**Kick-off: full-size bipedal humanoid robot**

University labs and small integrators write their own motion software and need a walking machine to run it on. We will build them a full-size bipedal humanoid with 29 driven axes, 4,000 a year. Many will also appear at schools and fairs, so each comes with a decorative helmet with lit eyes.

What it has to do:

- Stand no taller than 1.5 m with the helmet on, and weigh no more than 42 kg with its battery, so that two people can carry it.
- Have a handhold behind the shoulders that takes 350 N upward, and hang from a lab gantry by two slings.
- Carry 3 kg in each hand, both at once, and reach at least 400 mm from shoulder to palm.
- Walk on level floors, and squat and rise with that load. Knees bend at least 145°. The torso leans 25° forward while the feet stay put.
- See the room and the floor ahead with the helmet on.
- Run for 2 hours on our standard pack: 46.8 V, 9 Ah, 80 × 182 × 120 mm, 2.5 kg. It must be swapped without tools.
- Work indoors, in the dry. New software makes robots stumble, so every joint must live with hard footfalls, and people will twist the limbs by hand when it is off.
- Let a lab technician change any joint's drive with hand tools and no soldering.

The works cost should stay near 9,000 dollars.

We are a machine builder with our own turning, milling, sheet-metal work and assembly. Our suppliers cover plastics and rubber, castings of every kind, forgings, stampings, extrusions, printed parts, circuit boards, motors, gears and standard components.

**Design reasoning**

**One leg carries everything**

I budget 35 kg for the robot. My sum with the helmet comes to about 38 kg, an estimate until one is weighed, so I load the joints with that. Two payloads make it 44 kg, or 432 N, and in every step one leg carries it all.

The shin is 300 mm from knee to ankle. In a squat on two feet the knee's lever cannot exceed that length: 432 N × 0.30 m / 2 = 65 N m. On one leg, with the shin leaning 18°, it is 432 × 0.093 = 40 N m. I ask the knee for 40 N m continuously and 120 N m at peak, which leaves room for stumbles. The hip's roll axis lies 117 mm from the middle of the body, which asks up to 50 N m, so it gets the same drive. An arm held straight out carries 30 N at 452 mm, or 13.6 N m, plus roughly 6 N m for its own weight. That sets 25 N m of peak torque for shoulder and elbow.

**Twenty-nine joints from three drives**

The axes divide into six per leg, seven per arm and three in the waist. A small motor behind a 100:1 strain-wave gear would be compact. But the motor's inertia felt at the foot grows with the square of the ratio: (100/22.5)² is 20 times what a 22.5:1 gear gives with the same rotor, and every footfall puts that through the teeth. Twenty-nine strain-wave sets would also eat the cost aim. I choose wide, short frameless motors with two-stage planetary gears.

A drive made to measure for each joint would be lighter, but the cost aim favours three sizes: nine large, sixteen medium and four small.

- Large: 6.6 N m × 14.3 × 0.94 = 89 N m, rated at 88, for hip pitch, hip yaw and waist yaw. With 22.5:1 the sum is 140 N m, which I limit to 120, for knees and hip roll.
- Medium: 1.7 × 16 × 0.94 = 25.6 N m, rated at 25.
- Small: 5 N m, for the last two wrist axes.

One crossed roller bearing at each output carries the limb in every direction. Eight M4 screws at 5 kN hold a large output by friction: 8 × 5 kN × 0.15 × 19.5 mm = 117 N m. That is just short of the knee's peak, so two 5 mm dowels share the torque.

Housings, retainers, flanges and rotor shafts are round, so they are turned. Motors, gears, bearings and encoder magnets are bought.

**Keeping the feet light**

Standing on one foot, the ankle can push the ground force forward by its torque over 432 N. One medium drive would reach 25/432 = 58 mm, too little on a foot that extends 140 mm. Two drives stacked at the ankle would hang their mass at the end of the leg. I put both in the calf. Each turns a 23 mm crank, and two ball-ended rods move the foot about a cross. Pushing together they give 50 N m in pitch, so the reach is 116 mm. Pushing against each other they give 50 × 17/23 = 37 N m in roll, which I rate at 35.

The rods see most force when the crank's lever shrinks to 13 mm: 25 N m / 13 mm = 1.9 kN. Over 218 mm a 5 mm rod buckles at 1.3 kN and a 7 mm one at 5.1 kN, so the ankle rods are 7 mm, turned down to M5 at the ends. Cranks and crosses are cast in 42CrMo4, because they are small, awkward in shape and highly loaded.

The waist leans in the same way, with two drives low in the torso. The price is shared stroke: at 22° of forward lean only 18° of roll is free, and at 30° only 9°.

**Shells that are also clamps**

An inner skeleton with covers all round would need two sets of parts and make the limbs thicker. Instead most links are pairs of cast aluminium shells, with walls of about 2.5 to 3 mm, that close round a drive's housing. The knee's strap shows that this holds: four M4 screws pull with 20 kN, and friction on both halves gives 0.15 × 2 × 20 kN × 36 mm = 216 N m against 120. Each half stops 0.2 mm short of the split, so the screws squeeze the module and not the seam. A pin or a set screw's cone fixes the joint's zero.

Milling these shapes from solid would turn most of the metal into chips. Pressure die casting needs a costly tool for each of 36 shapes, and ordinary die castings blister in the heat treatment that A356 needs for its strength. Investment casting suits these quantities. Seats get 0.4 mm of stock and are machined. The two pelvis halves are the same piece, and many limb pieces serve both sides.

Covers that carry no load are moulded in PC-ABS, mostly with 2 mm walls, drafted along one pull. Hands and soles are moulded rubber.

**Leads through the middle**

Every drive is hollow. In 21 of them a thin steel tube shields a lead that carries battery voltage and a data bus to the next drive. The lead is fitted on the bench and has a plug, so nothing is soldered on the robot. Six kinds of joint could be turned right round by hand and wring their leads: waist yaw, hip yaw, shoulder pitch, shoulder yaw, wrist roll and, with the leg spread sideways, hip pitch. The first five each have a hardened dowel as an end stop, 3° or a little more past the range. Hip pitch has none in the model yet. A resistor burns the energy that a falling limb feeds back.

**Building it**

Drives are assembled and tested first. The pelvis closes round three of them and the legs are built outward. The torso's back half, with the waist drives in it, is lowered behind the waist axle and pushed forward onto it, and the front half closes over the shoulder drives. Boards and torso covers follow, then the head and the arms. To change a drive, its clamp and output screws come off. At the knee the shin has to be opened too, because the lead runs down inside it. For shoulder pitch and for the waist's lean the torso's front half has to come off. The waist yaw drive takes longest: the pelvis has to be opened, and both legs' leads unplugged from the main board.

**Against the brief**

- Axes: met, 29.
- Height: met. Sole to pelvis 792, waist 44, torso and helmet ears 524, together 1,360 mm.
- Mass: about 38 kg by estimate, under 42; to be weighed.
- Handhold: met. Each of two 8 mm shoulder screws takes 175 N × 64 mm / 49.7 mm³ = 225 MPa. The whole robot at 38 kg weighs 373 N, above the 350 N rating, so a full lift belongs on the eyes. People will still lift it whole by the handle. In a jerk at 2.5 times its weight, 932 N, the screws see 600 MPa of the 1,080 that class 12.9 bears. The bar sees 932 N × 120 mm / 4 / 450 mm³ = 62 MPa, of about 100 for its glass-filled nylon, and the sockets 466 N × 72.5 mm × 6 / (8 mm × 17² mm²) = 88 MPa, about half of what A356 bears. A pull test must still confirm it.
- Gantry: two M6 eyes at the shoulders; to be tested. They stand 72 mm from the middle and the helmet's ears reach 79 mm, so the slings need a spreader bar wide enough to hold them clear of the ears.
- Reach: met, 452 mm.
- Payload: missed, except for short holds. The shoulder needs about 20 N m and is rated for 8 continuously. Even with the elbow bent, a level hand asks the wrist for 30 N × 131 mm = 3.9 N m, plus the hand's own weight, against 2.5 continuous and 5 peak. Both arms straight out ask the waist for about 40 N m, against 18 continuous and 50 peak, so they must be drawn in before it leans. Temperature sensors will cut the torque, so the main board reckons from each drive's temperature and its rise how long the torque will last. It warns through the speaker 20 seconds before the cut, so that the load can be set down, and lowers the arms itself 5 seconds before the cut. A test must show that this leaves time enough. The moulded fingers cannot grip, so the load may then still drop, but from less height. Longer holds need stronger drives in arms and waist; their size has to be worked out, and only 4 kg are left for them.
- Walking, squatting and rising: the peak torques suffice; to be tested.
- Knee and lean: met, 165° and 30°.
- Helmet: met. An LED bar in the visor slot lights the eyes.
- Sight: met for the floor, missed for the room. Behind a closed jaw the camera would see no floor nearer than 1.4 m, so its window is 73 mm high and runs down to the chin. The lens stands 1,212 mm above the floor, 81 mm above the window's lower edge and 28 mm behind it: 1,212 × 28 / 81 = 419 mm. The floor shows from about 0.4 to 3.5 m ahead, and in front of both feet from 0.8 m. The lidar looks out by the same window. At its sides, 66 mm away, a mask that reached 33 mm below the dome's centre would hide the first 27° below level. The sides end 7 mm below it, which leaves 6°. The head's own floor hides more: its edge lies 3 mm below the centre and 22 mm away, which takes 8° all round, and its gussets take up to 15° beside the cheeks. So 3 m ahead the lidar sees nothing above 0.8 m until the waist leans back. To see the room upright it must hang lower, clear of the head's floor and the camera; how low has to be worked out. The cheeks between window and sides still hide about 34° on the left and on the right, so the waist has to turn to see there. All this costs looks and stiffness, but the chin still joins the cheeks.
- Two hours: 421 Wh allows 210 W on average; to be tested.
- Pack: met. Its latches release by pinching two grips, and it slides out to the left once that arm is held clear.
- Indoors and dry: met. Sealed output bearings and narrow gaps keep the grease in. Nothing else is sealed, so it must stay dry.
- Footfalls: to be tested.
- Twisting by hand: the stops keep five kinds of joint from wringing their leads. Hip pitch needs one too before release, between pelvis and hip link. The others end against neighbouring links; to be tested.
- Drive change: plugs and screws, no soldering; access at the waist is to be tested.
- Cost: not costed. Three drive sizes, planetary gears, cast shells and shared pieces serve it. The drives must be priced first: 9,000 / 29 is 310 dollars each, with nothing left for the rest.

There are two more weak spots. No joint has a brake, so the robot folds when power goes and can trap someone. Its driver boards then short the motors' windings, so that it sinks more slowly. This needs no battery: on each board a capacitor of 10 µF, charged to 12 V, holds the three lower transistors on. With a leak of 1 µA, the most I allow, it loses 0.1 V a second and is still at 7 V after 50 seconds. How fast the robot still sinks, whether the transistors bear the current and whether it topples have to be tested on the slings, and until the capacitor is empty the limbs are stiffer to twist. The outputs' dowels have only about a hundredth of a millimetre of play, so their holes must be placed to better than that.

**Falls and dropped loads**

Tests of the shorted windings, the handle, the warning before a load drops and the arm lowering hold up the release. So do the hip pitch stops. The model that follows doesn't have these, the lower lidar or the stronger drives yet. The drives wait for the buyer: how long must a load be held?

design.py (build123d, millimetres) builds the pieces and their assembly, and ends with product, the parts list, where each made piece names the folder of its shop programs. Its other words: bodies: what moves as one, the first standing still; joins: how the copies of a body hold; joints: a tree, each at 0 in the pose drawn; loops: pins that close a linkage; couples: gears, screws, belts and cables; cables: drawn only; order: each copy with the way it comes from, and how far; show: about six seconds of the product at work; yearly: how many are made in a year; spec: the ratings, loads, sizes and flows of such a product; drives: what moves each axis; tools: tool points with their payload; balances: it walks, flies, swims or balances. Part 1 of 6:

FILE: design.py
"""Each link is drawn in its own frame for the left side: X forward, Y left, Z up, the origin on the joint that moves it.
The pieces of a joint module have their origin in the middle of its output face, with Z running into the module."""

import math
from bisect import bisect
from collections import defaultdict, namedtuple
from dataclasses import dataclass, replace
from functools import cache

from build123d import *


X, Y, Z = Vector(1, 0, 0), Vector(0, 1, 0), Vector(0, 0, 1)
ORIGIN = Vector(0, 0, 0)

# Skeleton: where each joint lies on the link before it
HIP_PITCH = Vector(0, 64.5, -103)
HIP_ROLL = Vector(0, 52, -30.5)
HIP_TILT = 10
HIP_YAW = Vector(25, 0, -124)
KNEE = Vector(-78, 2, -177)
ANKLE_PITCH = Vector(0, 0, -300)
ANKLE_ROLL = Vector(0, 0, -17.5)
SOLE_DROP = 35
WAIST_CROSS = Vector(0, 0, 44)
SHOULDER_PITCH = Vector(0, 100, 248)
SHOULDER_TILT = 16
SHOULDER_ROLL = Vector(0, 38, -14)
SHOULDER_YAW = Vector(0, 6, -103)
ELBOW = Vector(16, 0, -80.5)
WRIST_ROLL = Vector(100, 2, -10)
WRIST_PITCH = Vector(38, 0, 0)
WRIST_YAW = Vector(46, 0, 0)

# Walls and fits
LEG_WALL = 3
ARM_WALL = 2.5
COVER_WALL = 2
SEAM = 0.2  # each half of a clamp stops this short of the split
PRESS = 0.04  # interference on the diameter
BOND = 0.05  # room for adhesive on the diameter
LEAD_IN = 0.3
CHAMFER, FORK_LEAD = 0.5, 0.8  # at the mouths of close holes and of forks
PILOT_DEPTH = 1  # an output flange sits this deep in its link
PILOT_PLAY = 0.06
FLANGE_GRIP = 4  # the link's floor under the output screws
DRAFT = 1.5
CABLE_HOLE, LINK_CABLE = 7, 2
LARGE_PLUG_WAY, MEDIUM_PLUG_WAY, CABLE_SLIT = 24, 14, 3  # a link passes a lead's finished plug, or takes the lead from the side
CABLE_BEND = 3.3  # least radius, in diameters
TRIM_WALL, TRIM_PLAY = 1.5, 0.2
GATE_RELIEF = 0.4  # under the gate scar on a cover's rim
GROOVE, PANEL_DEPTH = 0.8, 0.5  # seams and sunk panels on the outside
STOCK, STEEL_STOCK = 0.4, 0.6  # cast on each seat and thrust face, and machined off

# They and the bearing retainers go in with medium thread locker, which is not listed as a join
# Pitch, clearance hole, head diameter, head height, key
Thread = namedtuple("Thread", "pitch clear head high key")
THREADS = {2: Thread(0.4, 2.4, 3.8, 2, 1.5), 2.5: Thread(0.45, 2.9, 4.5, 2.5, 2), 3: Thread(0.5, 3.4, 5.5, 3, 2.5), 4: Thread(0.7, 4.5, 7, 4, 3),
           5: Thread(0.8, 5.5, 8.5, 5, 4), 6: Thread(1, 6.6, 10, 6, 5), 8: Thread(1.25, 9, 13, 8, 6), 2.9: Thread(1.3, 3.4, 5.5, 2.4, 2)}
TAPPING, TAPPING_PILOT = 2.9, 2.3

# A set of screws: spots are the seats of the heads, way is where the shanks point, grip is what they pass before their thread bites
Screws = namedtuple("Screws", "d length spots way grip")
# A machined cut: kind is "drill", "blind" (it ends in the drill's point), "ream", "socket" (reamed and blind), "bore" (H7, by a boring head), "tap" (depth is the thread's),
# "chamfer" (on the mouth of a hole of d), "pocket" (milled, with a flat floor), "square" (four flats, d across),
# or one that runs along a line through at: "gap" (between two flat faces) or "saddle" (half round); an "arc" is a groove that starts at at + along and turns about way
Bore = namedtuple("Bore", "kind at way d depth along turn", defaults=[ORIGIN, 0])


def polar(radius, angle):
    return radius * math.cos(math.radians(angle)), radius * math.sin(math.radians(angle))


def both_sides(half):
    """A symmetric outline from its right half."""
    return [*half, *((-p[0], *p[1:]) for p in reversed(half) if p[0])]


def oblong(u0, u1, v0, v1, radius=0):
    return [(u0, v0, radius), (u1, v0, radius), (u1, v1, radius), (u0, v1, radius)]


# Joint modules
NOSE_Z = 1.5  # the output face stands this far out of the housing
ROLLER_Z = 5
RETAINER_PITCH, RETAINER_END = 0.5, 4
GEAR_PLATE = 1.5
END_WINDING = 2.5
SHIELD_RIM = 3.5
BOARD = 1.6
CAP_HEIGHT, CAP_WALL = 7, 1.2
CAP_SCREW_ANGLES = (60, 180, 300)
PHASE_ANGLES, PHASE_LEAD, PHASE_HOLE, PHASE_WAY = (90, 150, 240), 1, 1.2, 3.4
JOURNAL = 0.008  # k5 under an inner ring, finish turned
DOG = 3  # the sun's two dogs lie in a slot across the rotor shaft
DOWEL_OUT, DOWEL_OVER, DOWEL_PLAY = 3.5, 0.008, 0.02  # out of the output face; m6 pins in F7 holes
SPIGOT_GAP = 0.3  # between flange and carrier, so that the output screws clamp the inner bearing ring
GEAR_GAP = 0.4  # between the output bearing and the ring gear
WAVE_TRAVEL = 0.2  # the washer that preloads the rotor's bearings is flat, and stops the rotor, before the pole disc nears its sensor
STATOR_LEAD = (0.2, 1)  # the cone at the mouth of the stator's seat, a side and long
GRIP_SQUEEZE, GRIP_RIM = 0.3, 0.5  # of the rubber that holds the lead over the cable tube
LEG_LEADS = Vector(2.6, 1.7, 0)  # where the left one passes the waist module's grip
ROTOR_STOP = 0.7  # a step in the magnet rotor's bore that lies against the shaft's drum
TUBE_Z, TUBE_STOP, TUBE_BUSH = 5.5, 0.5, 4
POST, POST_ANGLE, POST_DEPTH = 2, 255, 1.2  # on the stator: it clocks housing and end shield, and carries the thermistor's pins
THERMISTOR_PIN, THERMISTOR_HOLE, THERMISTOR_PITCH = 0.45, 0.65, 1.27
INSULATOR = 0.25
SENSOR_HEIGHT, SENSOR_GAP, POLE_DISC = 0.95, 0.45, 0.8
OUTPUT_MAGNET = 2.5
PIN_PLAY = 0.1

# A grooved pin in each seat enters a blind hole in the housing's thick front wall, and sets the module's place and the joint's zero.
# Where a seat lies over the thin wall round the stator, the cone of a set screw finds a dimple instead.
# The holes lie at an angle to each side of the cap's window, and at a distance from the output face.
Clock = namedtuple("Clock", "angle z dimple", defaults=[False])
SQUARE_PIN, HIP_ROLL_PIN, KNEE_PIN = Clock(0, 21), Clock(58, 21), Clock(42, 21)
ARM_PIN, SHOULDER_ROLL_PIN = Clock(70, 8), Clock(30, 21)
FORK_DIMPLE, FOREARM_DIMPLE = Clock(15, 35, True), Clock(70, 35, True)
ANKLE_PIN, WRIST_PIN = Clock(90, 25), Clock(45, 7)
HUB_PIN, DIMPLE = (4, 8), (2.5, 0.3)

# End stops of the joints that could turn right round and wring their leads: a hardened dowel in the fixed part meets the ends of an arc in the turning link.
# A stop has its dowel, its distance from the axis, and how far it stands out
Stop = namedtuple("Stop", "dowel radius out")
ARM_STOP, HIP_STOP, WAIST_STOP = Stop((3, 16), 24, 3.5), Stop((4, 16), 39, 4.3), Stop((4, 16), 42, 5)
OVERRUN, STOP_PLAY = 3, 0.5  # degrees past each end of the range; room across the arc and under the dowel
SHOULDER_STOP, FORK_STOP, FOREARM_STOP = 172, 15, 160  # holes in a medium housing's face, at these angles to each side of the cap's window
WAIST_STOP_ANGLE, WAIST_LUG = 190, (45, 20)  # the dowel stands at the back, beside the hole of the seat's pin; the lug's radius and half its angle


@dataclass(frozen=True)
class Module:
    """One size of joint module."""
    name: str
    od: float
    nose: float  # diameter over the gears
    roller: tuple  # crossed roller bearing: bore, outside, width
    gears: float  # length of the two planetary stages
    sun: float
    stator: tuple  # outside, bore, stack
    rotor_bore: float
    ball: tuple  # rotor bearing: bore, outside, width
    tube: tuple  # cable tube: bore, outside
    bolts: tuple  # output screws: count, thread, length, circle
    dowels: tuple  # diameter, length, angle from +X to each side
    tube_bush: float  # outside
    encoder: float  # the rotor's nonius pole disc
    magnet: float  # the output's two-pole ring
    pin: tuple  # the seat's pin: diameter, length, how far it enters the housing
    clocks: tuple
    press: float  # interference of ring gear and end shield
    cable: float
    wave: tuple  # wave washer: strip, free height, newtons as fitted
    hub: tuple = ()  # length of a clamping hub, its bore, and the two ribs that grip it
    stops: tuple = ()
    heavy: tuple = ()  # a larger crossed roller bearing, in a wider and longer nose

    plain = property(lambda m: replace(m, heavy=()))
    bearing = property(lambda m: m.heavy or m.roller)
    longer = property(lambda m: m.bearing[2] - m.roller[2])
    flange = property(lambda m: m.roller[0] + 4)
    thread = property(lambda m: m.bearing[1] + (1 if m.heavy else 2))
    retainer_bore = property(lambda m: m.thread - 6)
    roller_track = property(lambda m: (m.bearing[0] + m.bearing[1]) / 2)
    ball_track = property(lambda m: (2 * m.ball[0] + m.ball[1]) / 3)
    ball_shoulder = property(lambda m: m.ball[1] - min(3, 0.15 * m.ball[1]))
    gear_od = property(lambda m: m.roller[1] - 3)
    coil_circle = property(lambda m: (m.stator[0] + m.stator[1]) / 2 - 1.5)
    shank = property(lambda m: m.ball[0] - 2)
    shield = property(lambda m: m.stator[0] + 1)
    well = property(lambda m: m.ball[1] + 4)
    recess = property(lambda m: max(m.od - 15, m.encoder + 0.8))
    rim_circle = property(lambda m: m.od - 10)
    board = property(lambda m: m.od - 4)
    board_hole = property(lambda m: m.tube[1] + 2)
    carrier_z = property(lambda m: ROLLER_Z + 3 + m.longer)
    gear_z = property(lambda m: ROLLER_Z + m.bearing[2])
    plate_z = property(lambda m: m.gear_z + m.gears)
    step_z = property(lambda m: m.plate_z - 0.5)
    front_ball_z = property(lambda m: m.plate_z + GEAR_PLATE)
    stack_z = property(lambda m: m.front_ball_z + 0.5 + END_WINDING)
    shield_z = property(lambda m: m.stack_z + m.stator[2] + END_WINDING + 0.5)
    rear_ball_z = property(lambda m: m.shield_z - 3 - m.ball[2])
    drum = property(lambda m: min(m.rear_ball_z - m.front_ball_z - m.ball[2] - 2, 6))
    drum_end = property(lambda m: (m.front_ball_z + m.ball[2] + m.rear_ball_z + m.drum) / 2)
    shaft_end = property(lambda m: m.shield_z - 0.5)
    board_z = property(lambda m: m.shield_z + SHIELD_RIM)
    tube_end = property(lambda m: m.board_z - 0.4)
    length = property(lambda m: m.board_z + CAP_HEIGHT)
    lead_z = property(lambda m: m.length - CAP_WALL - m.cable / 2 - 0.1)
    bend = property(lambda m: CABLE_BEND * m.cable)


LARGE = Module("Large", 78, 72, (50, 66, 8), 16, 16, (75, 50, 20), 42, (15, 24, 5), (9, 10), (8, 4, 20, 39), (5, 20, 90), 12, 44, 16, (4, 8, 2.8),
               (SQUARE_PIN, HIP_ROLL_PIN, KNEE_PIN), 0.095, 3, (0.4, 0.9, 19), (22, 47, 5))
MEDIUM = Module("Medium", 53, 53, (30, 41, 5), 14, 13, (50, 33, 20), 26, (12, 21, 5), (6, 7), (6, 3, 16, 22), (3, 16, 120), 9, 33.5, 12, (3, 4, 1.2),
                (ARM_PIN, SHOULDER_ROLL_PIN, FORK_DIMPLE, FOREARM_DIMPLE), 0.09, 2.4, (0.35, 0.85, 20), (16, 28, 3.5), (SHOULDER_STOP, FORK_STOP, FOREARM_STOP))
SMALL = Module("Small", 43, 43, (20, 31, 5), 8, 7, (40, 25, 10), 18, (8, 12, 3.5), (3.4, 4), (4, 2.5, 16, 14), (2.5, 14, 90), 5.5, 28.5, 8, (3, 4, 1.2),
               (WRIST_PIN,), 0.08, 1.8, (0.2, 0.6, 7))
# A rod pushes its crank with 1.1 kN upright and 2 kN at most, 26 in front of the bearing's middle: that counts as 2.4 and 4.4 of the bearing's 8.4 kN at rest
CRANKED = replace(MEDIUM, heavy=(30, 55, 10), clocks=(ANKLE_PIN,), stops=())
CRANK_NOSE, CRANK_NOSE_END = 59, 17.5
CRANK_DOWEL, CRANK_SCREW, CRANK_GRIP = 20, 20, 2  # the heads are sunk, so that the long ankle rod passes over them

# Pelvis
PELVIS_HALF_WIDTH = 64
PELVIS_BARREL, PELVIS_NECK, PELVIS_STEM = 91, 95, 86
PELVIS_NECK_Z = (-37, -8)
HIP_FACE_Y, WAIST_FACE_Z = 69, 6
LARGE_CLAMP_R = 41  # clamp screws beside a large module
PELVIS_SEAT = 23
PELVIS_SCREWS = Screws(4, 16, [Vector(8, y, HIP_PITCH.Z + side * (LARGE_CLAMP_R + 1)) for y in (48, 57.5) for side in (1, -1)], -X, 8 + SEAM)
PELVIS_NECK_SCREW = Screws(5, 20, [Vector(8, LARGE_CLAMP_R, -15)], -X, 8 + SEAM)
PELVIS_COVER_RIM = both_sides([(0, -154), (18, -154), (31, -154), (37, -140), (50, -110), (63, -82), (67, -72), (67, -56), (67, -45), (64, -37), (50, -37), (25, -37), (0, -37)])
PELVIS_COVER = [(SEAM, -67, 67, -155, -36), (30, -65.5, 65.5, -153, -37), (46, -62, 62, -146, -38.5), (56, -53, 53, -128, -42), (61, -40, 40, -104, -50), (62.5, -22, 22, -85, -60)]
PELVIS_COVER_SCREWS = Screws(3, 8, [Vector(34, side * y, z) for side in (1, -1) for y, z in ((53, -52), (11, -141))], -X, COVER_WALL)
PELVIS_SENSOR = Plane((PELVIS_BARREL / 2, 24, HIP_PITCH.Z + 6), x_dir=Y, z_dir=X)

# Hip link, in the frame of the roll joint
HIP_ROLL_FACE = 26
HIP_AXIS_X, HIP_AXIS_Z = polar(-HIP_ROLL.Z, 90 - HIP_TILT)
HIP_SEAT = Plane((HIP_AXIS_X, HIP_FACE_Y - HIP_PITCH.Y - HIP_ROLL.Y, HIP_AXIS_Z), x_dir=X, z_dir=-Y)
HIP_ROWS = [(-51, -31, 41, -6, 66, 2), (-40, -29, 38, -28, 64, 2.8), (-25, -23, 31.5, -48, 58, 4.5), (0, -21, 25, -60, 54, 6), (25, -21, 25, -60, 54, 6), (48, -21, 25, -55, 50, 6)]
HIP_OUTLINE = [(-52, 68), (-52, -7), (-41, -20), (-23, -45, 40), (45, -45, 44.9), (45, 40, 45)]
HIP_SEAMS = [((-46, 53), (-2, 45)), ((-27, 49.5), (-19, 33))]  # round the cable cover on the back
HIP_SPLIT = 24  # the strap's split leans this far toward the pelvis
HIP_SPLIT_PLANE = Plane(ORIGIN, x_dir=X, z_dir=(0, *polar(1, HIP_SPLIT)))
HIP_SCREWS = Screws(4, 16, [HIP_SPLIT_PLANE.from_local_coords((x, side * LARGE_CLAMP_R, 8)) for x in (3.5, 14.5) for side in (1, -1)], -HIP_SPLIT_PLANE.z_dir, 8 + SEAM)

# Upper thigh
UPPER_THIGH_SEAT = Plane((HIP_ROLL_FACE, 0, 0), x_dir=-Z, z_dir=-X)
UPPER_THIGH_PLATE = (43, 47)
UPPER_THIGH_RIB, UPPER_THIGH_RIB_HEIGHT, UPPER_THIGH_SPINE = (28, 37), 8.5, (-18, 18, -60, 0)
UPPER_THIGH_ROOF, UPPER_THIGH_NOTCH = 5, oblong(-14, 14, -67, -30, 7)  # of the half tube over the yaw module, and the way to its socket
UPPER_THIGH_END = HIP_YAW.Z + 0.8
UPPER_THIGH_RIM = both_sides([(0, -200), (28, -200), (41, -190), (43, -150), (44.5, -115), (46, -70), (47, -30), (47, 5), (43, 33), (24, 48), (0, 49)])
UPPER_THIGH_COVER = [(UPPER_THIGH_PLATE[1], -46, 46, -200, 42), (56, -41, 41, -190, 38), (65, -30, 30, -168, 27), (70, -19, 19, -140, 6), (72, -7, 7, -95, -30)]
UPPER_THIGH_CUP = [(UPPER_THIGH_END, -18, 68, -43.5, 43.5, 2.6, 25), (-95, -19, 69, -44.5, 44.5, 2.4, 25), (-60, -20, 70, -45.5, 45.5, 2.2, 25)]
UPPER_THIGH_SIDE = [(-30, UPPER_THIGH_END), (UPPER_THIGH_PLATE[1] + 1, UPPER_THIGH_END), (UPPER_THIGH_PLATE[1] + 1, 60), (UPPER_THIGH_PLATE[0], 60), (UPPER_THIGH_PLATE[0], -30),
                    (34, -48), (25, -80), (12, -94, 20), (-30, -94)]
UPPER_THIGH_SCREWS = Screws(4, 20, [Vector(HIP_YAW.X - 12, side * 40, z) for side in (1, -1) for z in (-116, -105)], X, 12 + SEAM)
UPPER_THIGH_COVER_SCREWS = Screws(TAPPING, 16, [Vector(UPPER_THIGH_PLATE[1] - 9, side * 24, -46) for side in (1, -1)], X, 9)

# Thigh
THIGH_ROWS = [(0, -43, 45, -43.5, 43.5, 2.7, 0), (-20, -43, 43, -42, 42, 2.8, 0), (-60, -44, 33, -38, 38, 3, -9), (-110, -45, 13, -35, 35, 3.4, -21),
              (-150, -52, -8, -33, 33, 3.4, -34), (-177, -62, -24, -32, 32, 3.4, -46), (-196, -72, -37, -30, 30, 3.2, -56)]
THIGH_SPLIT = [(0, 60), (0, -20), (-21, -104), (-21, -120), (-34, -150), (-46, -177), (-90, -270)]
THIGH_SCREWS = Screws(6, 25, [Vector(-10, side * 33.5, -LARGE.hub[0] / 2) for side in (1, -1)], X, 10 + SEAM)
THIGH_LOW_SCREWS = Screws(4, 16, [Vector(-29, side * 13, -112) for side in (1, -1)], X, 8 + SEAM)
THIGH_RAMP = [(-52, -131), (30, -131), (30, -110), (SEAM - 21, -110), (SEAM - 21, -119)]  # from the saddle up to the screw bosses
THIGH_KEEL, THIGH_KEEL_WIDTH = [(-29.5, -131), (40, -131), (40, -35), (-29.5, -100, 30)], 8  # it leads the knee's moment up into the shell
THIGH_SEAM_Z, THIGH_PANEL = -13, oblong(-17, 17, -150, -72, 10)
THIGH_CABLE_HOLE = (-25, -129)
THIGH_SCOOP = [(-45, 1), (-33.5, -124, 30), (-41, -160), (-90, -160), (-90, 1)]  # the calf folds into it
KNEE_RING, KNEE_LUG, KNEE_RELIEF = 88, 46, 85
KNEE_LIP = (8, -18)  # on the strap, over the lower back of the module: its width, and its top below the axis
KNEE_HALF_WIDTH = (LARGE.step_z - NOSE_Z) / 2
KNEE_SCREWS = Screws(4, 16, [Vector(KNEE.X - 8, y, KNEE.Z + side * LARGE_CLAMP_R) for y in (-7, 7) for side in (1, -1)], X, 8 + SEAM)

# Shin
KNEE_SEAT = Plane((0, KNEE_HALF_WIDTH + NOSE_Z - KNEE.Y, 0), x_dir=-Z, z_dir=-Y)
SHIN_BACK, SHIN_FRONT, SHIN_TOP = -32, 18, -52
SHIN_ROWS = [(SHIN_TOP, -50, 40, -32, 32, 5), (-110, -50, 40, -34.5, 34.5, 5), (-165, -46, 36, -32, 32, 5), (-200, -29, 19, -23, 23, 4), (-240, -23, 11, -19.5, 19.5, 4), (-283, -19, 5, -19, 19, 4)]
SHIN_PLATE_RIM = [(-6, -125), (10, -120), (14, -85), (12, -50), (28, -29), (42, -10), (40, 15), (29, 30), (15, 39), (0, 41), (-15, 39), (-29, 30), (-40, 15), (-42, -10),
                  (-33, -32), (-29, -52), (-28, -85), (-22, -120)]
SHIN_PLATE = [(KNEE_SEAT.origin.Y - PILOT_DEPTH, -40, 40, -125, 40), (26, -39, 39, -123, 39), (32, -36.5, 36.5, -116, 36.5), (35.5, -31, 31, -100, 31)]
ANKLE_LUG = [(-14, 19), (-8.7, -10, 9.9), (10, -10, 9.9), (10, 3, 9), (1, 19)]  # about the ankle's axis
KNEE_CAP, KNEE_RECESS = 54, 49
ANKLE_MOTOR_FACES, ANKLE_MOTOR_Z = (26, 22), (-85, -146.5)  # the long rod passes in front of the lower crank
NOSE_ROOM, NOSE_ROOM_X = CRANK_NOSE + 1.5, 4  # behind the front wall
SHIN_SCREWS = Screws(3, 16, [Vector(x, -9, z) for x, z in (*((x, sum(ANKLE_MOTOR_Z) / 2) for x in (-24.5, -15, -1.5)), (-24.5, -177.5), (10.5, -181))], Y, 9 + SEAM)
SHIN_TIES = SHIN_SCREWS._replace(spots=[Vector(x, -9, z) for x, z in ((-24.5, -55.2), (-1.5, -55.2), (-6, -268))])
SHIN_DOWEL, SHIN_DOWELS = (5, 20), [Vector(-6, 0, -277), Vector(-6, 0, -205)]  # they line up the two lugs of the ankle fork
SHIN_PADS = [(-25.5, -55.2, 8.6, 6), (-1.5, -55.2, 8.6, 6), (-6, -272.5, 8, 17)]  # x, z, width, height: faced lands for the shims, which set the fork's width
SHIN_COVER_RIM = both_sides([(0, -240), (17, -240), (26, -228), (31, -195), (35, -165), (36, -130), (35, -85), (33, -58), (29, -34), (24, -10), (12, -8), (0, -8)])
SHIN_COVER = [(SHIN_FRONT, -35.8, 35.8, -240, -8), (37, -35.4, 35.4, -237, -9), (48, -34.6, 34.6, -230, -10), (54, -31, 31, -215, -12), (58, -12, 12, -195, -22)]
SHIN_COVER_END, SHIN_COVER_RELIEF = -218, 96
SHIN_SEAT_WALL = 5
SHIN_COVER_SCREWS = Screws(TAPPING, 13, [Vector(SHIN_FRONT - SHIN_SEAT_WALL, y, z) for y, z in ((5, -192), (-25, -107))], X, SHIN_SEAT_WALL)
CALF_OUTLINE = oblong(-31, 31, -176, -54, 12)
CALF_DEPTH = 16
CALF_PANEL, CALF_VENT, CALF_VENT_CIRCLE = both_sides([(14, -111, 8), (27, -98, 8), (27, -40)]), 2, 34
SHIN_DRAINS, SHIN_FRONT_DRAIN, SHIN_DRAIN = (-259, -274), -240, 3
CALF_SCREWS = Screws(3, 8, [Vector(SHIN_BACK - COVER_WALL, side * 23, -116) for side in (1, -1)], X, COVER_WALL)

# Ankle and foot
CRANK_RADIUS, CRANK_THICK, CRANK_ARM, CRANK_BOSS = 23, 10.5, (16, 6), 14  # the arm's width and thickness
# Shoulder screws to ISO 7379: shoulder, thread and its length, head and its height, key
Shoulder = namedtuple("Shoulder", "d thread run head high key")
AXLE_SCREW, BALL_SCREW = Shoulder(8, 6, 11, 13, 5.5, 4), Shoulder(6, 5, 9.5, 10, 4.5, 3)
# Rod ends: neck and short reach from the ball's centre to its seat and to its other face; throat is the narrowest of the neck
RodEnd = namedtuple("RodEnd", "name ball eye length neck short seat throat")
ROD_END, STUD_END = RodEnd("Rod end", 12.7, 16, 20, 5.5, 4.5, 12, 9.2), RodEnd("Stud rod end", 15, 19, 22.5, 8.5, 6, 14, 8)
# A shoulder or pilot takes each ball's shear. The seats lift at 2.4 kN (M5 at 7 kN) and 3 kN (M6 at 11 kN), over the rods' 2 kN
CRANK_PIN, CRANK_SOCKET, FOOT_PIN = 12, 2.5, 40
STUD, STUD_LENGTH, STUD_PILOT = 6, 11, (8, 1.5)
ROD_EYE_WIDTH, ROD_SHANK, ROD_THREAD, ROD_THREAD_CUT = 4.5, 7, 8, 12
ROD_SCREW, ANKLE_ROD, ROD_STEP = 5, 7, 14  # the long ankle rod buckles at 5 kN, 2.6 times the crank's hardest push
ANKLE_RODS = (218, 156.5)  # between ball centres
FOOT_BALL, FOOT_POST = Vector(23, 17, 13.5), 14
# Over all of pitch and roll the cranks swing from -51 to 55 degrees on a lever of 13 or more. At the stops they are still 24 degrees off dead centre.
ANKLE_STOPS = (-53, 33)  # in pitch two horns on the cross meet a tongue under the shin
STOP_TONGUE, STOP_HORN = (6, 10.5), (5, 14.5)  # thickness, and how far the end lies from the axis
ROLL_STOP = 1.7  # top of the posts on the foot that meet the shin's fork at 17 degrees of roll
FOOT_RIB = (19, 22)
PIN, PIN_THREAD, PIN_LENGTH, SHORT_PIN = AXLE_SCREW.d, AXLE_SCREW.thread, 35, 16
PIN_SOCKET, PIN_BOSS = 4.5, 8.5  # the shoulder enters the far lug, so that the thread bears no shear
BUSH_OD, LONG_BUSH, SHORT_BUSH = 10, 9.5, 7.5  # flanged bushes to ISO 3547
BUSH_FLANGE, BUSH_COLLAR, THRUST_FACE = 1, 15, 20
CROSS_LENGTH, CROSS_BOSS, CROSS_PLAY = 20, 16, 0.1
FORK_GAP, FORK_WIDTH = CROSS_LENGTH + 2 * BUSH_FLANGE + CROSS_PLAY, 37.6
PIN_HEAD = PIN_LENGTH - PIN_SOCKET - FORK_GAP / 2
SOLE_THICK, FOOT_PLATE = 6, 4
FOOT_Z = SOLE_THICK - SOLE_DROP
SHOE_ROWS = [(FOOT_Z, -66, 140, -38, 38, 3.3, 70), (-17, -65, 132, -37, 37, 3.2, 66), (-7, -63, 112, -35.5, 35.5, 3.1, 52), (3, -61, 76, -33.5, 33.5, 3.1, 30),
             (12, -58, 56, -31.5, 31.5, 3.2, 16), (23, -52, 47, -28, 28, 3.2, 8)]
SHOE_COLLAR = [(-80, 22), (-36, 22), (-14, 6), (34, 6), (46, 15), (80, 15), (80, 60), (-80, 60)]
SHOE_SCREWS = Screws(TAPPING, 13, [Vector(82, side * 12, FOOT_Z) for side in (1, -1)], Z, FOOT_PLATE)

# Shoulder link, in the frame of the pitch joint
MEDIUM_CLAMP_R, MEDIUM_LUG = 30.5, 34
SHOULDER_SEAT = Plane(ORIGIN, x_dir=X, z_dir=-Y)
SHOULDER_LINK_ROWS = [(-PILOT_DEPTH, -28, 28, -27, 29, 2.2), (14, -29.5, 29.5, -35, 28, 3.5), (27, -29.5, 29.5, -47, 24, 6), (SHOULDER_ROLL.Y - SEAM, -29.5, 29.5, -48.5, 21, 8)]
SHOULDER_ROLL_FACE, SHOULDER_HALF_WIDTH = MEDIUM.length / 2, 28
SHOULDER_STRAP_AT = Pos(SHOULDER_ROLL) * Rot(0, 0, -90)
SHOULDER_SCREWS = Screws(3, 14, [SHOULDER_ROLL + Vector(x, 7, side * MEDIUM_CLAMP_R) for x in (-12, 12) for side in (1, -1)], -Y, 7 + SEAM)
ARM_RING = 60

# Shoulder fork, in the frame of the roll joint
FORK_SEAT = Plane((SHOULDER_ROLL_FACE, 0, 0), x_dir=-Z, z_dir=-X)
FORK_ROWS = [(32, -33, 33, -6, 8, 4), (27, -37, 37, -18, 20, 4), (15, -41, 41, -28, 30, 4), (0, -43, 43, -31, 34, 4), (-20, -42, 42, -29, 37, 3.8), (-45, -38, 38, -27, 39, 3.2),
             (-73, -31.5, 31.5, -26, 38, 2.3)]
FORK_SLOT, FORK_FLOOR, FORK_FACE = (-32, SHOULDER_ROLL_FACE - PILOT_DEPTH), -43, 41
FORK_CABLE_WAY = [(20, -47), (36, -47, 9), (36, 3.5), (20, 3.5)]
ARM_CAP, ARM_RECESS = 37, 31.5
FORK_SCREWS = Screws(3, 14, [Vector(-7, SHOULDER_YAW.Y + side * 29.5, z) for side in (1, -1) for z in (-54, -66)], X, 7 + SEAM)

# Upper arm
UPPER_ARM_ROWS = [(27, -30.5, 30.5, -30.5, 30.5, 2.1, 0), (0, -31, 31, -31, 31, 2.2, 0), (-25, -26, 28, -26, 26, 2.6, 0), (-45, -19, 24, -21, 21, 3.2, 0), (-62, -13, 20, -19, 19, 4, 0)]
UPPER_ARM_SCOOP = Plane((21, 0, -28), x_dir=Y, z_dir=(polar(1, -30)[0], 0, polar(1, -30)[1]))  # the forearm folds against it
UPPER_ARM_SCREWS = Screws(4, 16, [Vector(-7, side * 22, -MEDIUM.hub[0] / 2) for side in (1, -1)], X, 7 + SEAM)
UPPER_ARM_TIE = Screws(3, 14, [Vector(-7, 0, -40)], X, 7 + SEAM)
UPPER_ARM_CABLE_Z = -38
ELBOW_HALF_WIDTH = 20
ELBOW_STRAP_AT = Pos(ELBOW) * Rot(0, 0, 180)
ELBOW_SCREWS = Screws(3, 14, [ELBOW + Vector(7, y, side * MEDIUM_CLAMP_R) for y in (-11, 11) for side in (1, -1)], -X, 7 + SEAM)
PAD_THICK, PAD_WIDTH = 1.5, 36
ARM_PAD, ARM_PAD_THICK = (30, 24, 4), 1  # width, height, corner radius

# Forearm, in the frame of the elbow
ELBOW_SEAT = Plane((0, ELBOW_HALF_WIDTH + NOSE_Z, 0), x_dir=X, z_dir=-Y)
FOREARM_RIM = [(-30, 0), (-27, -16), (-16, -28), (2, -31), (30, -31), (58, -28), (67, -22), (67, 2), (56, 8), (30, 19), (4, 31), (-16, 28), (-27, 16)]
FOREARM_PLATE = [(ELBOW_SEAT.origin.Y - PILOT_DEPTH, -29, 66, -31, 29), (31, -28, 65, -30, 28)]
ELBOW_COVER = [(FOREARM_PLATE[1][0] + SEAM, *FOREARM_PLATE[1][1:]), (34, -26, 62, -28, 26), (36, -21, 52, -23, 21), (37, -12, 30, -13, 12)]
FOREARM_SLEEVE = (37.5, 70)
FOREARM_SLIT = 2
SET_SCREW, SET_SCREW_POINT, SET_SCREW_CONE, SET_SCREW_BITE = 4, 1, 0.9, 0.45  # its cone finds the dimple in a module
FOREARM_SCREWS = Screws(3, 12, [Vector(x, WRIST_ROLL.Y - 32.5, WRIST_ROLL.Z - 6) for x in (52, 63)], Z, 6 + FOREARM_SLIT / 2)

# Wrist
WRIST_FACE = 20
WRIST_BASE_SEAT = Plane(ORIGIN, x_dir=Y, z_dir=-X)
WRIST_EAR_SEAT = Plane((WRIST_PITCH.X, WRIST_FACE, 0), x_dir=-X, z_dir=-Y)
WRIST_BRACKET_ROWS = [(-PILOT_DEPTH, -27, 27, -27, 27, 2.1), (20, -26, 28.5, -26, 26, 2.8), (40, -26, 28.5, -26, 26, 3.2), (59, -26, 25, -24, 24, 3.2)]
WRIST_EAR, WRIST_RING, WRIST_LUG, WRIST_HALF_WIDTH = 19, 48, 27.5, 18
WRIST_SCREWS = Screws(2.5, 10, [Vector(-5, y, side * 24.5) for y in (-11, 11) for side in (1, -1)], X, 5 + SEAM)
WRIST_CAP, WRIST_RECESS, WRIST_CAP_SEAT = 26, 20, Plane((WRIST_PITCH.X, 28.8, 0), x_dir=X, z_dir=Y)
WRIST_PLUG, WRIST_PLUG_THICK = oblong(13, 25, -3.7, 3.7, 0.5), 3.8  # the mated plugs between the roll and pitch modules, in a pocket of the ear
WRIST_FLIP = Plane(WRIST_YAW, x_dir=-X, z_dir=Y).location  # turns the pitch end of the wrist into its yaw end

# Hand, in the frame of the wrist yaw joint
HAND_X = WRIST_PITCH.X + PILOT_DEPTH
PALM_ROWS = [(HAND_X, -24, 24, -26, 26, 2.2), (58, -21, 22, -30, 31, 2.3), (85, -16, 18, -39, 40, 2.8), (112, -12, 12, -41, 41, 3.2), (122, -9, 5, -37, 37, 3)]
FINGER_LINE = [(104, 1), (124, -2), (144, -11), (160, -24), (170, -36)]
FINGERS = [(-30, 0.8), (-10, 0.96), (10, 1), (30, 0.94)]  # place across the palm, share of the middle finger's length
FINGER = 18
THUMB_ROWS = [(56, -12, 12, 6, 26, 2), (72, -16, 10, 22, 46, 2), (90, -24, -2, 39, 60, 2), (104, -31, -12, 47, 65, 2), (110, -30, -19, 52, 63, 2), (112, -27, -23, 56, 60, 2)]
HAND_SCREWS = Screws(3, 10, [Vector(WRIST_PITCH.X - FLANGE_GRIP, *polar(MEDIUM.bolts[3] / 2, a)) for a in (60, 120, 240, 300)], X, FLANGE_GRIP)

# Waist, in the frame of the pelvis
WAIST_SEAT = Plane((0, 0, WAIST_FACE_Z), x_dir=X, z_dir=-Z)
YOKE_SKIRT = 79
YOKE_ROWS = [(9, -34.5, 34.5, -33.5, 33.5, 2.8), (17, -35, 35, -36, 36, 3), (24, -35.5, 35.5, -43, 43, 4), (30, -36, 36, -44.5, 44.5, 4.5)]
YOKE_SCREWS = [Screws(3, 6, [Vector(side * 33.8, side * 12, 14.5)], X * -side, 0) for side in (1, -1)]
WAIST_CROSS_LENGTH, TRUNNION_SOCKET = 50, 7
YOKE_LUG = ((WAIST_CROSS_LENGTH + CROSS_PLAY) / 2 + BUSH_FLANGE, 33.5)
WAIST_MOTOR = Vector(-18.5, 49, 53)  # the left module's output face, in the torso
WAIST_BALL = Vector(WAIST_MOTOR.X - CRANK_THICK - ROD_END.neck, 27.5, WAIST_CROSS.Z - 2)
YOKE_POST, YOKE_POST_FILLET = 24, 3  # its width at the root
WAIST_ROD = 60  # between ball centres
WAIST_EAR, PITCH_PIN, PITCH_PIN_PLAY = (17, 27), 50, 0.025  # the axle is ground to f7 for its bushes
WAIST_CROSS_WIDTH = 2 * (WAIST_EAR[0] - BUSH_FLANGE) - CROSS_PLAY
WAIST_FLANGE, WAIST_FLATS, WAIST_BOLTS = 71, 53.5, 46  # a waist module's square flange: over its corners, its flats and its screws
CRANK_STOPS = (-50, 74)  # degrees above level, cast in the back frame
CRANK_NOTCH = (32, 52)  # in the bay's floor, for the raised crank
TORSO_FLOOR, TORSO_PILLAR, BULKHEAD = 23, (15, 19), (-15, -9)  # clear of all that yoke and rods sweep

# Torso
TORSO_OUTLINE = both_sides([(65, 0, 8), (100, 68, 60), (108, 220.1, 8), (91, 279.4, 6), (72, 286, 40)])
TORSO_HALF_DEPTH, TORSO_WALL, TORSO_TOP = 44, 3, 286
TORSO_RIM = both_sides([(0, 0), (35, 0), (58, 0), (67, 3), (74, 17), (88, 44), (100, 68), (102, 100), (105, 160), (107.5, 205), (107, 224), (100, 250), (93, 276), (80, 285), (60, 286), (30, 286), (0, 286)])
BACK_COVER = [(-TORSO_HALF_DEPTH, -107, 107, 0, 286), (-56, -104, 104, 1.5, 283), (-65, -96, 96, 5, 275), (-70, -82, 82, 13, 260), (-71.5, -62, 62, 35, 238)]
CHEST_COVER = [(TORSO_HALF_DEPTH, -107, 107, 0, 286), (56, -103, 103, 8, 281), (66, -93, 93, 36, 268), (73, -76, 76, 90, 240), (77, -52, 52, 150, 200), (77.8, -36, 36, 168, 182)]
SHOULDER_FRAME = Pos(SHOULDER_PITCH) * Rot(SHOULDER_TILT, 0, 0)
TORSO_SCREWS = Screws(4, 16, [Vector(-8, side * p.Y, p.Z) for side in (1, -1) for p in (
    *((SHOULDER_FRAME * Pos(0, y, z)).position for y, z in ((-7.5, 31), (-7.5, -31), (-48, 31))), Vector(0, 93, 77))], X, 8 + SEAM)
EAR_SCREWS = Screws(3, 16, [Vector(8, side * sum(WAIST_EAR) / 2, z) for side in (1, -1) for z in (-8.5, 8.5)], -X, 8 + SEAM)
BACK_COVER_SCREWS = Screws(3, 8, [Vector(-TORSO_HALF_DEPTH - COVER_WALL, side * y, z) for side in (1, -1) for y, z in ((97, 229), (87.5, 56))], X, COVER_WALL)
CHEST_COVER_SCREWS = Screws(TAPPING, 13, [Vector(TORSO_HALF_DEPTH - TORSO_WALL, side * y, z) for side in (1, -1) for y, z in ((24, 264), (9, 76))], X, TORSO_WALL)
BACK_OVAL, BACK_FACET = oblong(77, 91, 231, 255, 6.5), both_sides([(58, 24, 6), (70, 56, 10), (0, 205, 3)])
CHEST_PORT_Z, CHEST_PORT, CHEST_PORT_RING = 258, 5, 15
HANDLE_Z, HANDLE_HALF_WIDTH, HANDLE_HEIGHT, HANDLE_POST = 272, 70, 18, 15.5
HANDLE_X = (-97, -108)  # 30 for the fingers behind the middle of the bar
HANDLE_FEET = [Vector(-TORSO_HALF_DEPTH, side * 60, HANDLE_Z) for side in (1, -1)]
HANDLE_PIN, HANDLE_SOCKET, HANDLE_BOSS = 70, 17, (16, 32)  # a shoulder screw through each post takes the bending into a deep boss: 580 MPa in a catch at 2.5 g
HANDLE_SLOT = 0.8  # the right post's bore is this much longer across the torso, for the moulding's shrinkage
LIFTING_EYES = [Vector(9, side * 72, TORSO_TOP - 3) for side in (1, -1)]  # on spot faces
EYE_THREAD, EYE_SHANK, EYE_COLLAR = 6, 12, 13
BATTERY = (80, 182, 120)
BATTERY_Y, BATTERY_Z = 103, 84  # its outer face and its underside
BAY_PLAY = (0.6, 1)  # at each side of the pack, and over it
BATTERY_GRIPS = (14, 16)  # from the pack's underside and from its top
LATCH_BARB, LATCH_HALF_WIDTH, LATCH_TRAVEL = 3, 8, 3.5
LATCH_CATCHES = (94, 103.7)  # the lower barb drops into the bay's floor, the upper one behind the band
SOCKET_FLANGE, SOCKET_RIB, SOCKET_PLAY = 2, 12, 0.6  # the play is round the cast ribs
BLADE_Z = (177, 184)  # plus and minus, off the middle so that the pack fits one way only
BOARD_SIZE, BOARD_AT = (130, 80), Vector(-TORSO_HALF_DEPTH - 4, 0, 200)
BOARD_SCREWS = Screws(3, 8, [BOARD_AT + Vector(-BOARD, y, z) for y in (-60, 60) for z in (-35, 35)], X, BOARD)
# The main board's sockets: place across the torso, upper (1) or lower (-1) edge
MAIN_SOCKETS = {"left arm": (46, 1), "neck": (26, 1), "speaker": (17, 1), "lidar": (9, 1), "face light": (-15, 1), "right arm": (-46, 1),
                "computer": (42, -1), "waist": (20, -1), "waist yaw": (4, -1), "left leg": (-12, -1), "right leg": (-28, -1), "fan": (-49, -1)}
COMPUTER_SIZE, COMPUTER_AT = (90, 60), Vector(-TORSO_HALF_DEPTH - 4, 22, 122)
COMPUTER_SCREWS = Screws(3, 8, [COMPUTER_AT + Vector(-2, y, z) for y in (-41, 41) for z in (-26, 26)], X, 2)
FAN_AT = Vector(-TORSO_HALF_DEPTH - 11, -50, 122)  # level with the computer's fins
FAN_SCREWS = Screws(2, 16, [FAN_AT + Vector(-10, 17.5 * side, 17.5 * side) for side in (1, -1)], X, 10)  # a 40 mm blower has its holes on a 35 mm square
RESISTOR_AT, RESISTOR, RESISTOR_TAG = Vector(-TORSO_HALF_DEPTH - 4, 81, 180), (14, 49, 15), 32  # on two posts, with air between it and the battery bay
RESISTOR_SCREWS = Screws(3, 6, [RESISTOR_AT + Vector(-2, 10.7 * side, 19.85 * side) for side in (1, -1)], X, 2)  # a 50 W housed resistor has its holes 21.4 by 39.7 apart
THERMOSTAT_SOCKET = (59, 25)  # across and up from the middle of the main board
SPEAKER_AT = Vector(TORSO_HALF_DEPTH, 0, 170)

# Head, in the frame of the torso
NECK_ROWS = [(TORSO_TOP, -44, 46, -64, 64, 2.5), (294, -41, 43, -55, 55, 2.4), (306, -33, 38, -37, 37, 2.4), (320, -30, 36, -32, 32, 2.5), (341, -28, 35, -29.5, 29.5, 2.5)]
NECK_SCREWS = Screws(4, 12, [Vector(x, y, TORSO_TOP + 4) for x in (-16, 16) for y in (-42, 42)], -Z, 4)
NECK_SOCKET = Vector(-36, 17, TORSO_TOP + 5)
NECK_STEP = (296, -38, 41, -48, 48, 2.4, 1.5)  # where the collar meets the neck
NECK_PANEL = (-27, 16, 305)  # its floor, half width and lower edge
NECK_PANEL_SCREWS = Screws(3, 6, [Vector(-24, side * 23, 309) for side in (1, -1)], X, 0)  # they close the threads for an accessory's bracket
FACE_X = (36, 68)
FACE_OUTLINE = both_sides([(27, 324, 32), (56, 392, 70), (56, 445, 18)])
FACE_OPENING = both_sides([(22, 342, 22), (47, 393, 60), (47, 438, 4)])
HEAD_FLOOR = (406, 409)
CHIN_SCREWS = Screws(4, 16, [Vector(FACE_X[0] + 8, side * 8, 333) for side in (1, -1)], -X, 8)

HEAD_RIM = [(math.copysign(abs(c) ** 0.85, c), math.copysign(abs(s) ** 0.85, s)) for c, s in (polar(1, 22.5 * k + 135) for k in range(16))]
HEAD_DOME = [(HEAD_FLOOR[1], -68, 72, -59, 59), (435, -65, 70, -57, 57), (458, -54, 61, -48, 48), (475, -34, 42, -30, 30), (482, -16, 24, -15, 15), (484, -2, 10, -5, 5)]
DOME_SCREWS = Screws(TAPPING, 13, [Vector(x, y, HEAD_FLOOR[0]) for x, y in ((-52, 0), (10, 38), (10, -38))], Z, 3)
LIDAR, LIDAR_BASE, LIDAR_DOME, LIDAR_X = 65, 39, 42, -2
LIDAR_SCREWS = Screws(3, 8, [Vector(LIDAR_X + x, y, HEAD_FLOOR[0]) for x in (-24, 24) for y in (-18, 18)], Z, 3)
CAMERA, CAMERA_DOWN = (90, 25, 25), 48
CAMERA_PLANE = Plane((50, 0, 420), x_dir=Y, z_dir=(polar(1, -CAMERA_DOWN)[0], 0, polar(1, -CAMERA_DOWN)[1]))
CAMERA_SCREWS = Screws(3, 6, [CAMERA_PLANE.from_local_coords((side * 22.5, 0, -CAMERA[2] / 2 - 3)) for side in (1, -1)], CAMERA_PLANE.z_dir, 3)  # two M3, 45 apart
FACE_LIGHT = 2.5
MICROPHONES = (-41, -12)

HELMET_RIM = both_sides([(0, 298), (30, 301), (47, 322), (62, 362), (71, 400), (70, 442), (59, 478), (30, 496), (0, 507)])
HELMET_MASK = [(0, -69, 69, 298, 503), (40, -68, 68, 300, 496), (66, -65, 65, 305, 480), (78, -56, 56, 313, 460), (85, -36, 36, 330, 438), (87, -14, 14, 360, 410)]
HELMET_CAP = [(0, -69, 69, 298, 503), (-25, -67, 67, 305, 499), (-50, -56, 56, 325, 485), (-68, -38, 38, 355, 462), (-77, -12, 12, 395, 432)]
HELMET_EDGE = [(-120, 450), (-62, 442, 30), (-30, 420, 30), (-18, 402), (40, 402, 10), (44, 314), (46, 260), (-120, 260)]  # the lidar looks out under the sides
HELMET_CREST, CREST_HEIGHT = [(-11, 459, 3), (11, 459, 3), (0, 488, 2)], 3
EAR_RIM = [(56, 386), (73, 382), (80, 396), (78, 422), (72, 440), (70, 490), (59, 538), (47, 502), (42, 476), (50, 430)]
EAR_LEVELS = [(0, 43, 79, 384, 524), (8, 44, 78, 386, 519), (15, 47, 75, 390, 504), (19, 52, 71, 398, 480)]
MAGNET, HELMET_MAGNETS = (6, 3), [Vector(0, side * y, z) for side in (1, -1) for y, z in ((72.3, 410), (62, 474))]  # they hold the cap on the mask
MASK_SCREWS = Screws(3, 12, [Vector(FACE_X[1] + FACE_LIGHT + COVER_WALL, side * 43.5, 374) for side in (1, -1)], -X, FACE_LIGHT + COVER_WALL)
VISOR_SLOT, EYE_BAR_X, EYE_BAR_Z = oblong(-45, 45, 407, 424, 4), (74, 85), 415
MASK_CREASE, MASK_SIDE_SLOT = oblong(-30, 30, 447, 448.5, 0.7), oblong(51, 53.5, 406, 418, 1.2)
MASK_FIN = [(74.5, 404), (78.3, 404), (78.3, 446, 0.6), (70.5, 442)]
CROWN_RIDGE, RIDGE_HEIGHT = both_sides([(5, 480), (4, 512)]), 1.8
WINDOW_RIM = (2, 1)  # width and height
CAMERA_WINDOW = both_sides([(32, 330, 14), (40, 403, 7.5)])  # open down to the chin: under the helmet the camera sees the floor from 0.4 to 3.5 m ahead

# Axes of the left side and the waist; the right side mirrors them. Torques in N m at the joint, after 6% loss in the gears; speeds in rad/s.
# Limits are the controller's: how much of each is free depends on where the other limbs stand.
# The waist's two cranks share their stroke between both axes, so the controller keeps them between -46 and 70 degrees: a lever of 12.5 or more, 25 degrees off dead centre.
# That allows 38 degrees of roll at 5 of forward pitch, 26 at 15, 18 at 22 and 9 at 30; leaning back, 33, 20, 11 and 2.
# Ankle and waist are rated upright, for two modules of 25 N m on cranks of 23. The linkage's ratio changes as it leans
Axle = namedtuple("Axle", "name at way limits ratio rated peak speed")
WAIST_AXES = [Axle("waist yaw", Pos(), Z, (-155, 155), 14.3, 25, 88, 32),
              Axle("waist roll", Pos(WAIST_CROSS), X, (-45, 45), 16, 18, 61, 30),
              Axle("waist pitch", Pos(), Y, (-30, 30), 16, 18, 50, 25)]
LEG_AXES = [Axle("hip pitch", Pos(HIP_PITCH), Y, (-154, 154), 14.3, 25, 88, 32),
            Axle("hip roll", Pos(HIP_ROLL) * Rot(0, -HIP_TILT, 0), X, (-30, 170), 22.5, 40, 120, 20),
            Axle("hip yaw", Pos(HIP_YAW), Z, (-158, 158), 14.3, 25, 88, 32),
            Axle("knee", Pos(KNEE) * Rot(0, HIP_TILT, 0), Y, (0, 165), 22.5, 40, 120, 20),
            Axle("ankle pitch", Pos(ANKLE_PITCH), Y, (-50, 30), 16, 16, 50, 30),
            Axle("ankle roll", Pos(ANKLE_ROLL), X, (-15, 15), 16, 10, 35, 37)]
ARM_AXES = [Axle("shoulder pitch", SHOULDER_FRAME, Y, (-177, 153), 16, 8, 25, 37),
            Axle("shoulder roll", Pos(SHOULDER_ROLL) * Rot(-SHOULDER_TILT, 0, 0), X, (-91, 129), 16, 8, 25, 37),
            Axle("shoulder yaw", Pos(SHOULDER_YAW), Z, (-150, 150), 16, 8, 25, 37),
            Axle("elbow", Pos(ELBOW), Y, (-60, 120), 16, 8, 25, 37),
            Axle("wrist roll", Pos(WRIST_ROLL), X, (-113, 113), 16, 8, 25, 37),
            Axle("wrist pitch", Pos(WRIST_PITCH), Y, (-92.5, 92.5), 25, 2.5, 5, 22),
            Axle("wrist yaw", Pos(WRIST_YAW), Z, (-92.5, 92.5), 25, 2.5, 5, 22)]
SIDES = {"left": 1, "right": -1}
POLES = ("red", "black")

POSE = {"waist yaw": -4,
        "left hip pitch": -20, "left hip roll": -6, "left knee": 36, "right hip pitch": -23, "right hip roll": 1,
        "left shoulder pitch": 17, "left shoulder roll": 10, "left shoulder yaw": 12, "left elbow": 66, "left wrist yaw": -7,
        "right shoulder pitch": -120, "right shoulder roll": 35, "right shoulder yaw": -5, "right elbow": 26, "right wrist yaw": -15}


# ---------------------------------------------------------------- shapes that the pieces are built from

def spot(axis, along, u, v):
    """A point from its place along an axis and the two other coordinates, in the order x, y, z."""
    return Vector({"x": (along, u, v), "y": (u, along, v), "z": (u, v, along)}[axis])


def rod(at, way, d, length, taper=0):
    """A cylinder from a point along a direction; with taper, a cone that widens by that angle."""
    plane = Plane(at, z_dir=way)
    if taper:
        return Solid.make_cone(d / 2, d / 2 + length * math.tan(math.radians(taper)), length, plane)
    return Solid.make_cylinder(d / 2, length, plane)


def disc(axis, start, end, d, u=0, v=0):
    return rod(spot(axis, min(start, end), u, v), spot(axis, 1, 0, 0), d, abs(end - start))


def outline(axis, along, corners):
    """A closed wire through corners (u, v) or (u, v, radius)."""
    points, edges, ends = [spot(axis, along, *c[:2]) for c in corners], [], []
    for k, (corner, p) in enumerate(zip(corners, points)):
        if len(corner) < 3 or not corner[2]:
            ends.append((p, None, p))
            continue
        back, on = (points[k - 1] - p).normalized(), (points[(k + 1) % len(points)] - p).normalized()
        half = math.radians(back.get_angle(on)) / 2
        leg = corner[2] / math.tan(half)
        ends.append((p + back * leg, p + (back + on).normalized() * corner[2] * (1 / math.sin(half) - 1), p + on * leg))
    for (first, middle, last), following in zip(ends, ends[1:] + ends[:1]):
        if middle is not None:
            edges.append(Edge.make_three_point_arc(first, middle, last))
        if (following[0] - last).length > 1e-6:
            edges.append(Edge.make_line(last, following[0]))
    return Wire(edges)


def prism(axis, start, end, corners):
    return Solid.extrude(Face(outline(axis, start, corners)), spot(axis, end - start, 0, 0))


def slab(axis, start, end, *sides):
    return prism(axis, start, end, oblong(*sides))


def inset(corners, by):
    """An anticlockwise outline, moved inward."""
    out = []
    for k, c in enumerate(corners):
        before, p, after = (Vector(*q[:2]) for q in (corners[k - 1], c, corners[(k + 1) % len(corners)]))
        a, b = Z.cross(p - before).normalized(), Z.cross(after - p).normalized()
        p += (a + b) * (by / (1 + a.dot(b)))
        out.append((p.X, p.Y, max(c[2] - math.copysign(1, a.cross(b).Z) * by, 0.5) if len(c) > 2 and c[2] else 0))
    return out


def drafted(axis, start, end, corners, angle=DRAFT):
    """A prism that narrows from start to end."""
    return Solid.make_loft([outline(axis, start, corners), outline(axis, end, inset(corners, abs(end - start) * math.tan(math.radians(angle))))], ruled=True)


def smooth(points):
    return Wire([Edge.make_bspline(points, list(range(len(points) + 1)), 3, periodic=True)])


def even(rows, count):
    """Rows at even steps, on curves that pass through the given ones and never overshoot them."""
    steps = [math.hypot(b[0] - a[0], max(abs(v - u) for u, v in zip(a[1:5], b[1:5]))) for a, b in zip(rows, rows[1:])]
    rates = [[(v - u) / h for u, v in zip(a, b)] for a, b, h in zip(rows, rows[1:], steps)]
    slopes = [rates[0], *([2 * p * q / (p + q) if p * q > 0 else 0 for p, q in zip(a, b)] for a, b in zip(rates, rates[1:])), rates[-1]]
    out = []
    for i in range(count):
        s, k = i * sum(steps) / (count - 1), 0
        while k < len(steps) - 1 and s > steps[k]:
            s, k = s - steps[k], k + 1
        t, h = s / steps[k], steps[k]
        out.append([(1 + 2 * t) * (1 - t) ** 2 * a + t * (1 - t) ** 2 * h * p + t * t * (3 - 2 * t) * b + t * t * (t - 1) * h * q
                    for a, b, p, q in zip(rows[k], rows[k + 1], slopes[k], slopes[k + 1])])
    return out


def section(axis, along, u0, u1, v0, v1, full, widest):
    """A rounded section, u0 to u1 by v0 to v1, widest at u = widest. full: 2 is an ellipse, 6 nearly square."""
    swell, points = 3 / (2 + math.cos(math.pi / 8) ** (2 / full)), []
    for k in range(2, 18):
        c, s = (math.copysign(abs(round(w, 9)) ** (2 / full), w) * swell for w in polar(1, 22.5 * k))
        points.append(spot(axis, along, widest + c * (u1 - widest if c > 0 else widest - u0), (v0 + v1) / 2 + s * (v1 - v0) / 2))
    return smooth(points)


def limb(axis, rows, wall=0, count=12):
    """A flowing solid through rows (along, u0, u1, v0, v1, full, widest). With wall: the room inside it, open at both ends."""
    rows = even([(*r[:6], r[6] if len(r) > 6 else (r[1] + r[2]) / 2) for r in rows], count)
    if wall:
        near = [(rows[max(k - 1, 0)], rows[min(k + 1, count - 1)]) for k in range(count)]
        rows = [[r[0], *(r[i] + wall * math.hypot(1, (b[i] - a[i]) / (b[0] - a[0])) * (1 if i % 2 else -1) for i in range(1, 5)), *r[5:]] for r, (a, b) in zip(rows, near)]
        past = math.copysign(0.3, rows[-1][0] - rows[0][0])
        rows[0][0] -= past
        rows[-1][0] += past
    return Solid.make_loft([section(axis, *r) for r in rows])


def thinned(levels, height, wall):
    """The sides of a cover's room at a height over its rim: a ball of the wall's radius just fits between room and outside."""
    heights, found = [abs(level[0] - levels[0][0]) for level in levels], []
    for inward, upward in (polar(wall, angle) for angle in range(91)):
        k = min(bisect(heights, height + upward), len(levels) - 1)
        t = (height + upward - heights[k - 1]) / (heights[k] - heights[k - 1])
        found.append([way * (a + t * (b - a)) + inward for a, b, way in zip(levels[k - 1][1:], levels[k][1:], (1, -1, 1, -1))])
    return [way * max(column) for column, way in zip(zip(*found), (1, -1, 1, -1))]


def cushion(axis, rim, levels, wall=0, count=14):
    """A cover's body: the smooth outline that the points of rim steer, fitted at each level into (along, u0, u1, v0, v1). With wall: the room inside it."""
    base, up = levels[0][0], math.copysign(1, levels[-1][0] - levels[0][0])
    steered = [[(rim[k - 1][i] + 4 * p[i] + rim[(k + 1) % len(rim)][i]) / 6 for k, p in enumerate(rim)] for i in (0, 1)]
    shares = [[(p[i] - min(steered[i])) / (max(steered[i]) - min(steered[i])) for i in (0, 1)] for p in rim]
    wires, fine = [], even(levels, 300)
    for k, (along, u0, u1, v0, v1) in enumerate(even(levels, count)):
        if wall:
            height = abs(along - base) * (1 - wall / abs(levels[-1][0] - base))
            along, (u0, u1, v0, v1) = base + up * (height if k else -0.1), thinned(fine, height, wall)
        wires.append(smooth([spot(axis, along, u0 + u * (u1 - u0), v0 + v * (v1 - v0)) for u, v in shares]))
    return Solid.make_loft(wires)


def sunk(tool, body, inward):
    """The part of a tool that takes only a shallow panel or seam out of a curved face."""
    return tool.cut(Pos(inward * PANEL_DEPTH) * body)


def seam(axis, start, end, first, last):
    across = Z.cross(Vector(last) - Vector(first)).normalized() * (GROOVE / 2)
    return prism(axis, start, end, [tuple(Vector(p) + across * side)[:2] for p, side in ((first, -1), (last, -1), (last, 1), (first, 1))])


def beside(split, side):
    """All that lies ahead of (1) or behind (-1) a split line of (x, z) points that runs downward."""
    line = [(x + side * SEAM, z) for x, z in split]
    return prism("y", -200, 200, [*line, (side * 300, line[-1][1]), (side * 300, line[0][1])])


def turned(profile):
    """A body of revolution about Z from (diameter, z) points."""
    with BuildPart() as part:
        with BuildSketch(Plane.XZ):
            add(Face(outline("z", 0, [(d / 2, z) for d, z in profile])))
        revolve(axis=Axis.Z)
    return part.part


def ring(bore, outside, z0, z1):
    return turned([(bore, z0), (outside, z0), (outside, z1), (bore, z1)])


def cut(*tools):
    add(list(tools), mode=Mode.SUBTRACT, clean=False)


def keep(tool):
    add(tool, mode=Mode.INTERSECT, clean=False)


def clearance_holes(*sets):
    return [Bore("drill", p, s.way, THREADS[s.d].clear, s.grip + 0.1) for s in sets for p in s.spots]


def tapped_holes(*sets):
    return [Bore("tap", p + s.way * s.grip, s.way, s.d, s.length - s.grip + 2 * THREADS[s.d].pitch) for s in sets for p in s.spots]


def from_behind(holes, wall):
    """The same through holes, cut from the wall's other side."""
    return [h._replace(at=h.at + h.way * wall, way=-h.way) for h in holes]


def head_pockets(screws, depth=60):
    return [rod(p, -screws.way, THREADS[screws.d].head + 1, depth) for p in screws.spots]


def head_notches(screws):
    """Head pockets along X that are open to the side."""
    r = THREADS[screws.d].head / 2 + 0.5
    return [slab("x", p.X, -60 * screws.way.X, *sorted((p.Y - math.copysign(r, p.Y), 2 * p.Y)), p.Z - r, p.Z + r, r - 0.1) for p in screws.spots]


def counterbores(screws, depth):
    return [Bore("pocket", p - screws.way * depth, screws.way, THREADS[screws.d].head + 0.5, depth) for p in screws.spots]


def pillars(screws, wall=2, reach=80):
    """Bosses round a set of screws, to be left standing in a room."""
    return [rod(p - screws.way * reach, screws.way, THREADS[screws.d].head + 1 + 2 * wall, 2 * reach) for p in screws.spots]


def shim(d):
    """It fills the seam round a screw that has no module to clamp"""
    return ring(d + 0.2, 2 * d, 0, 2 * SEAM)


def well_walls(screws, depth=60):
    """The outsides of the sunk bosses through which a moulded cover is screwed on."""
    return [rod(p + screws.way * screws.grip, -screws.way, THREADS[screws.d].head + 3.4, depth, 1) for p in screws.spots]


def wells(screws, depth=60):
    return [tool for p in screws.spots for tool in (rod(p, -screws.way, THREADS[screws.d].head + 0.6, depth, 1),
                                                    rod(p - screws.way, screws.way, THREADS[screws.d].clear, screws.grip + 1))]
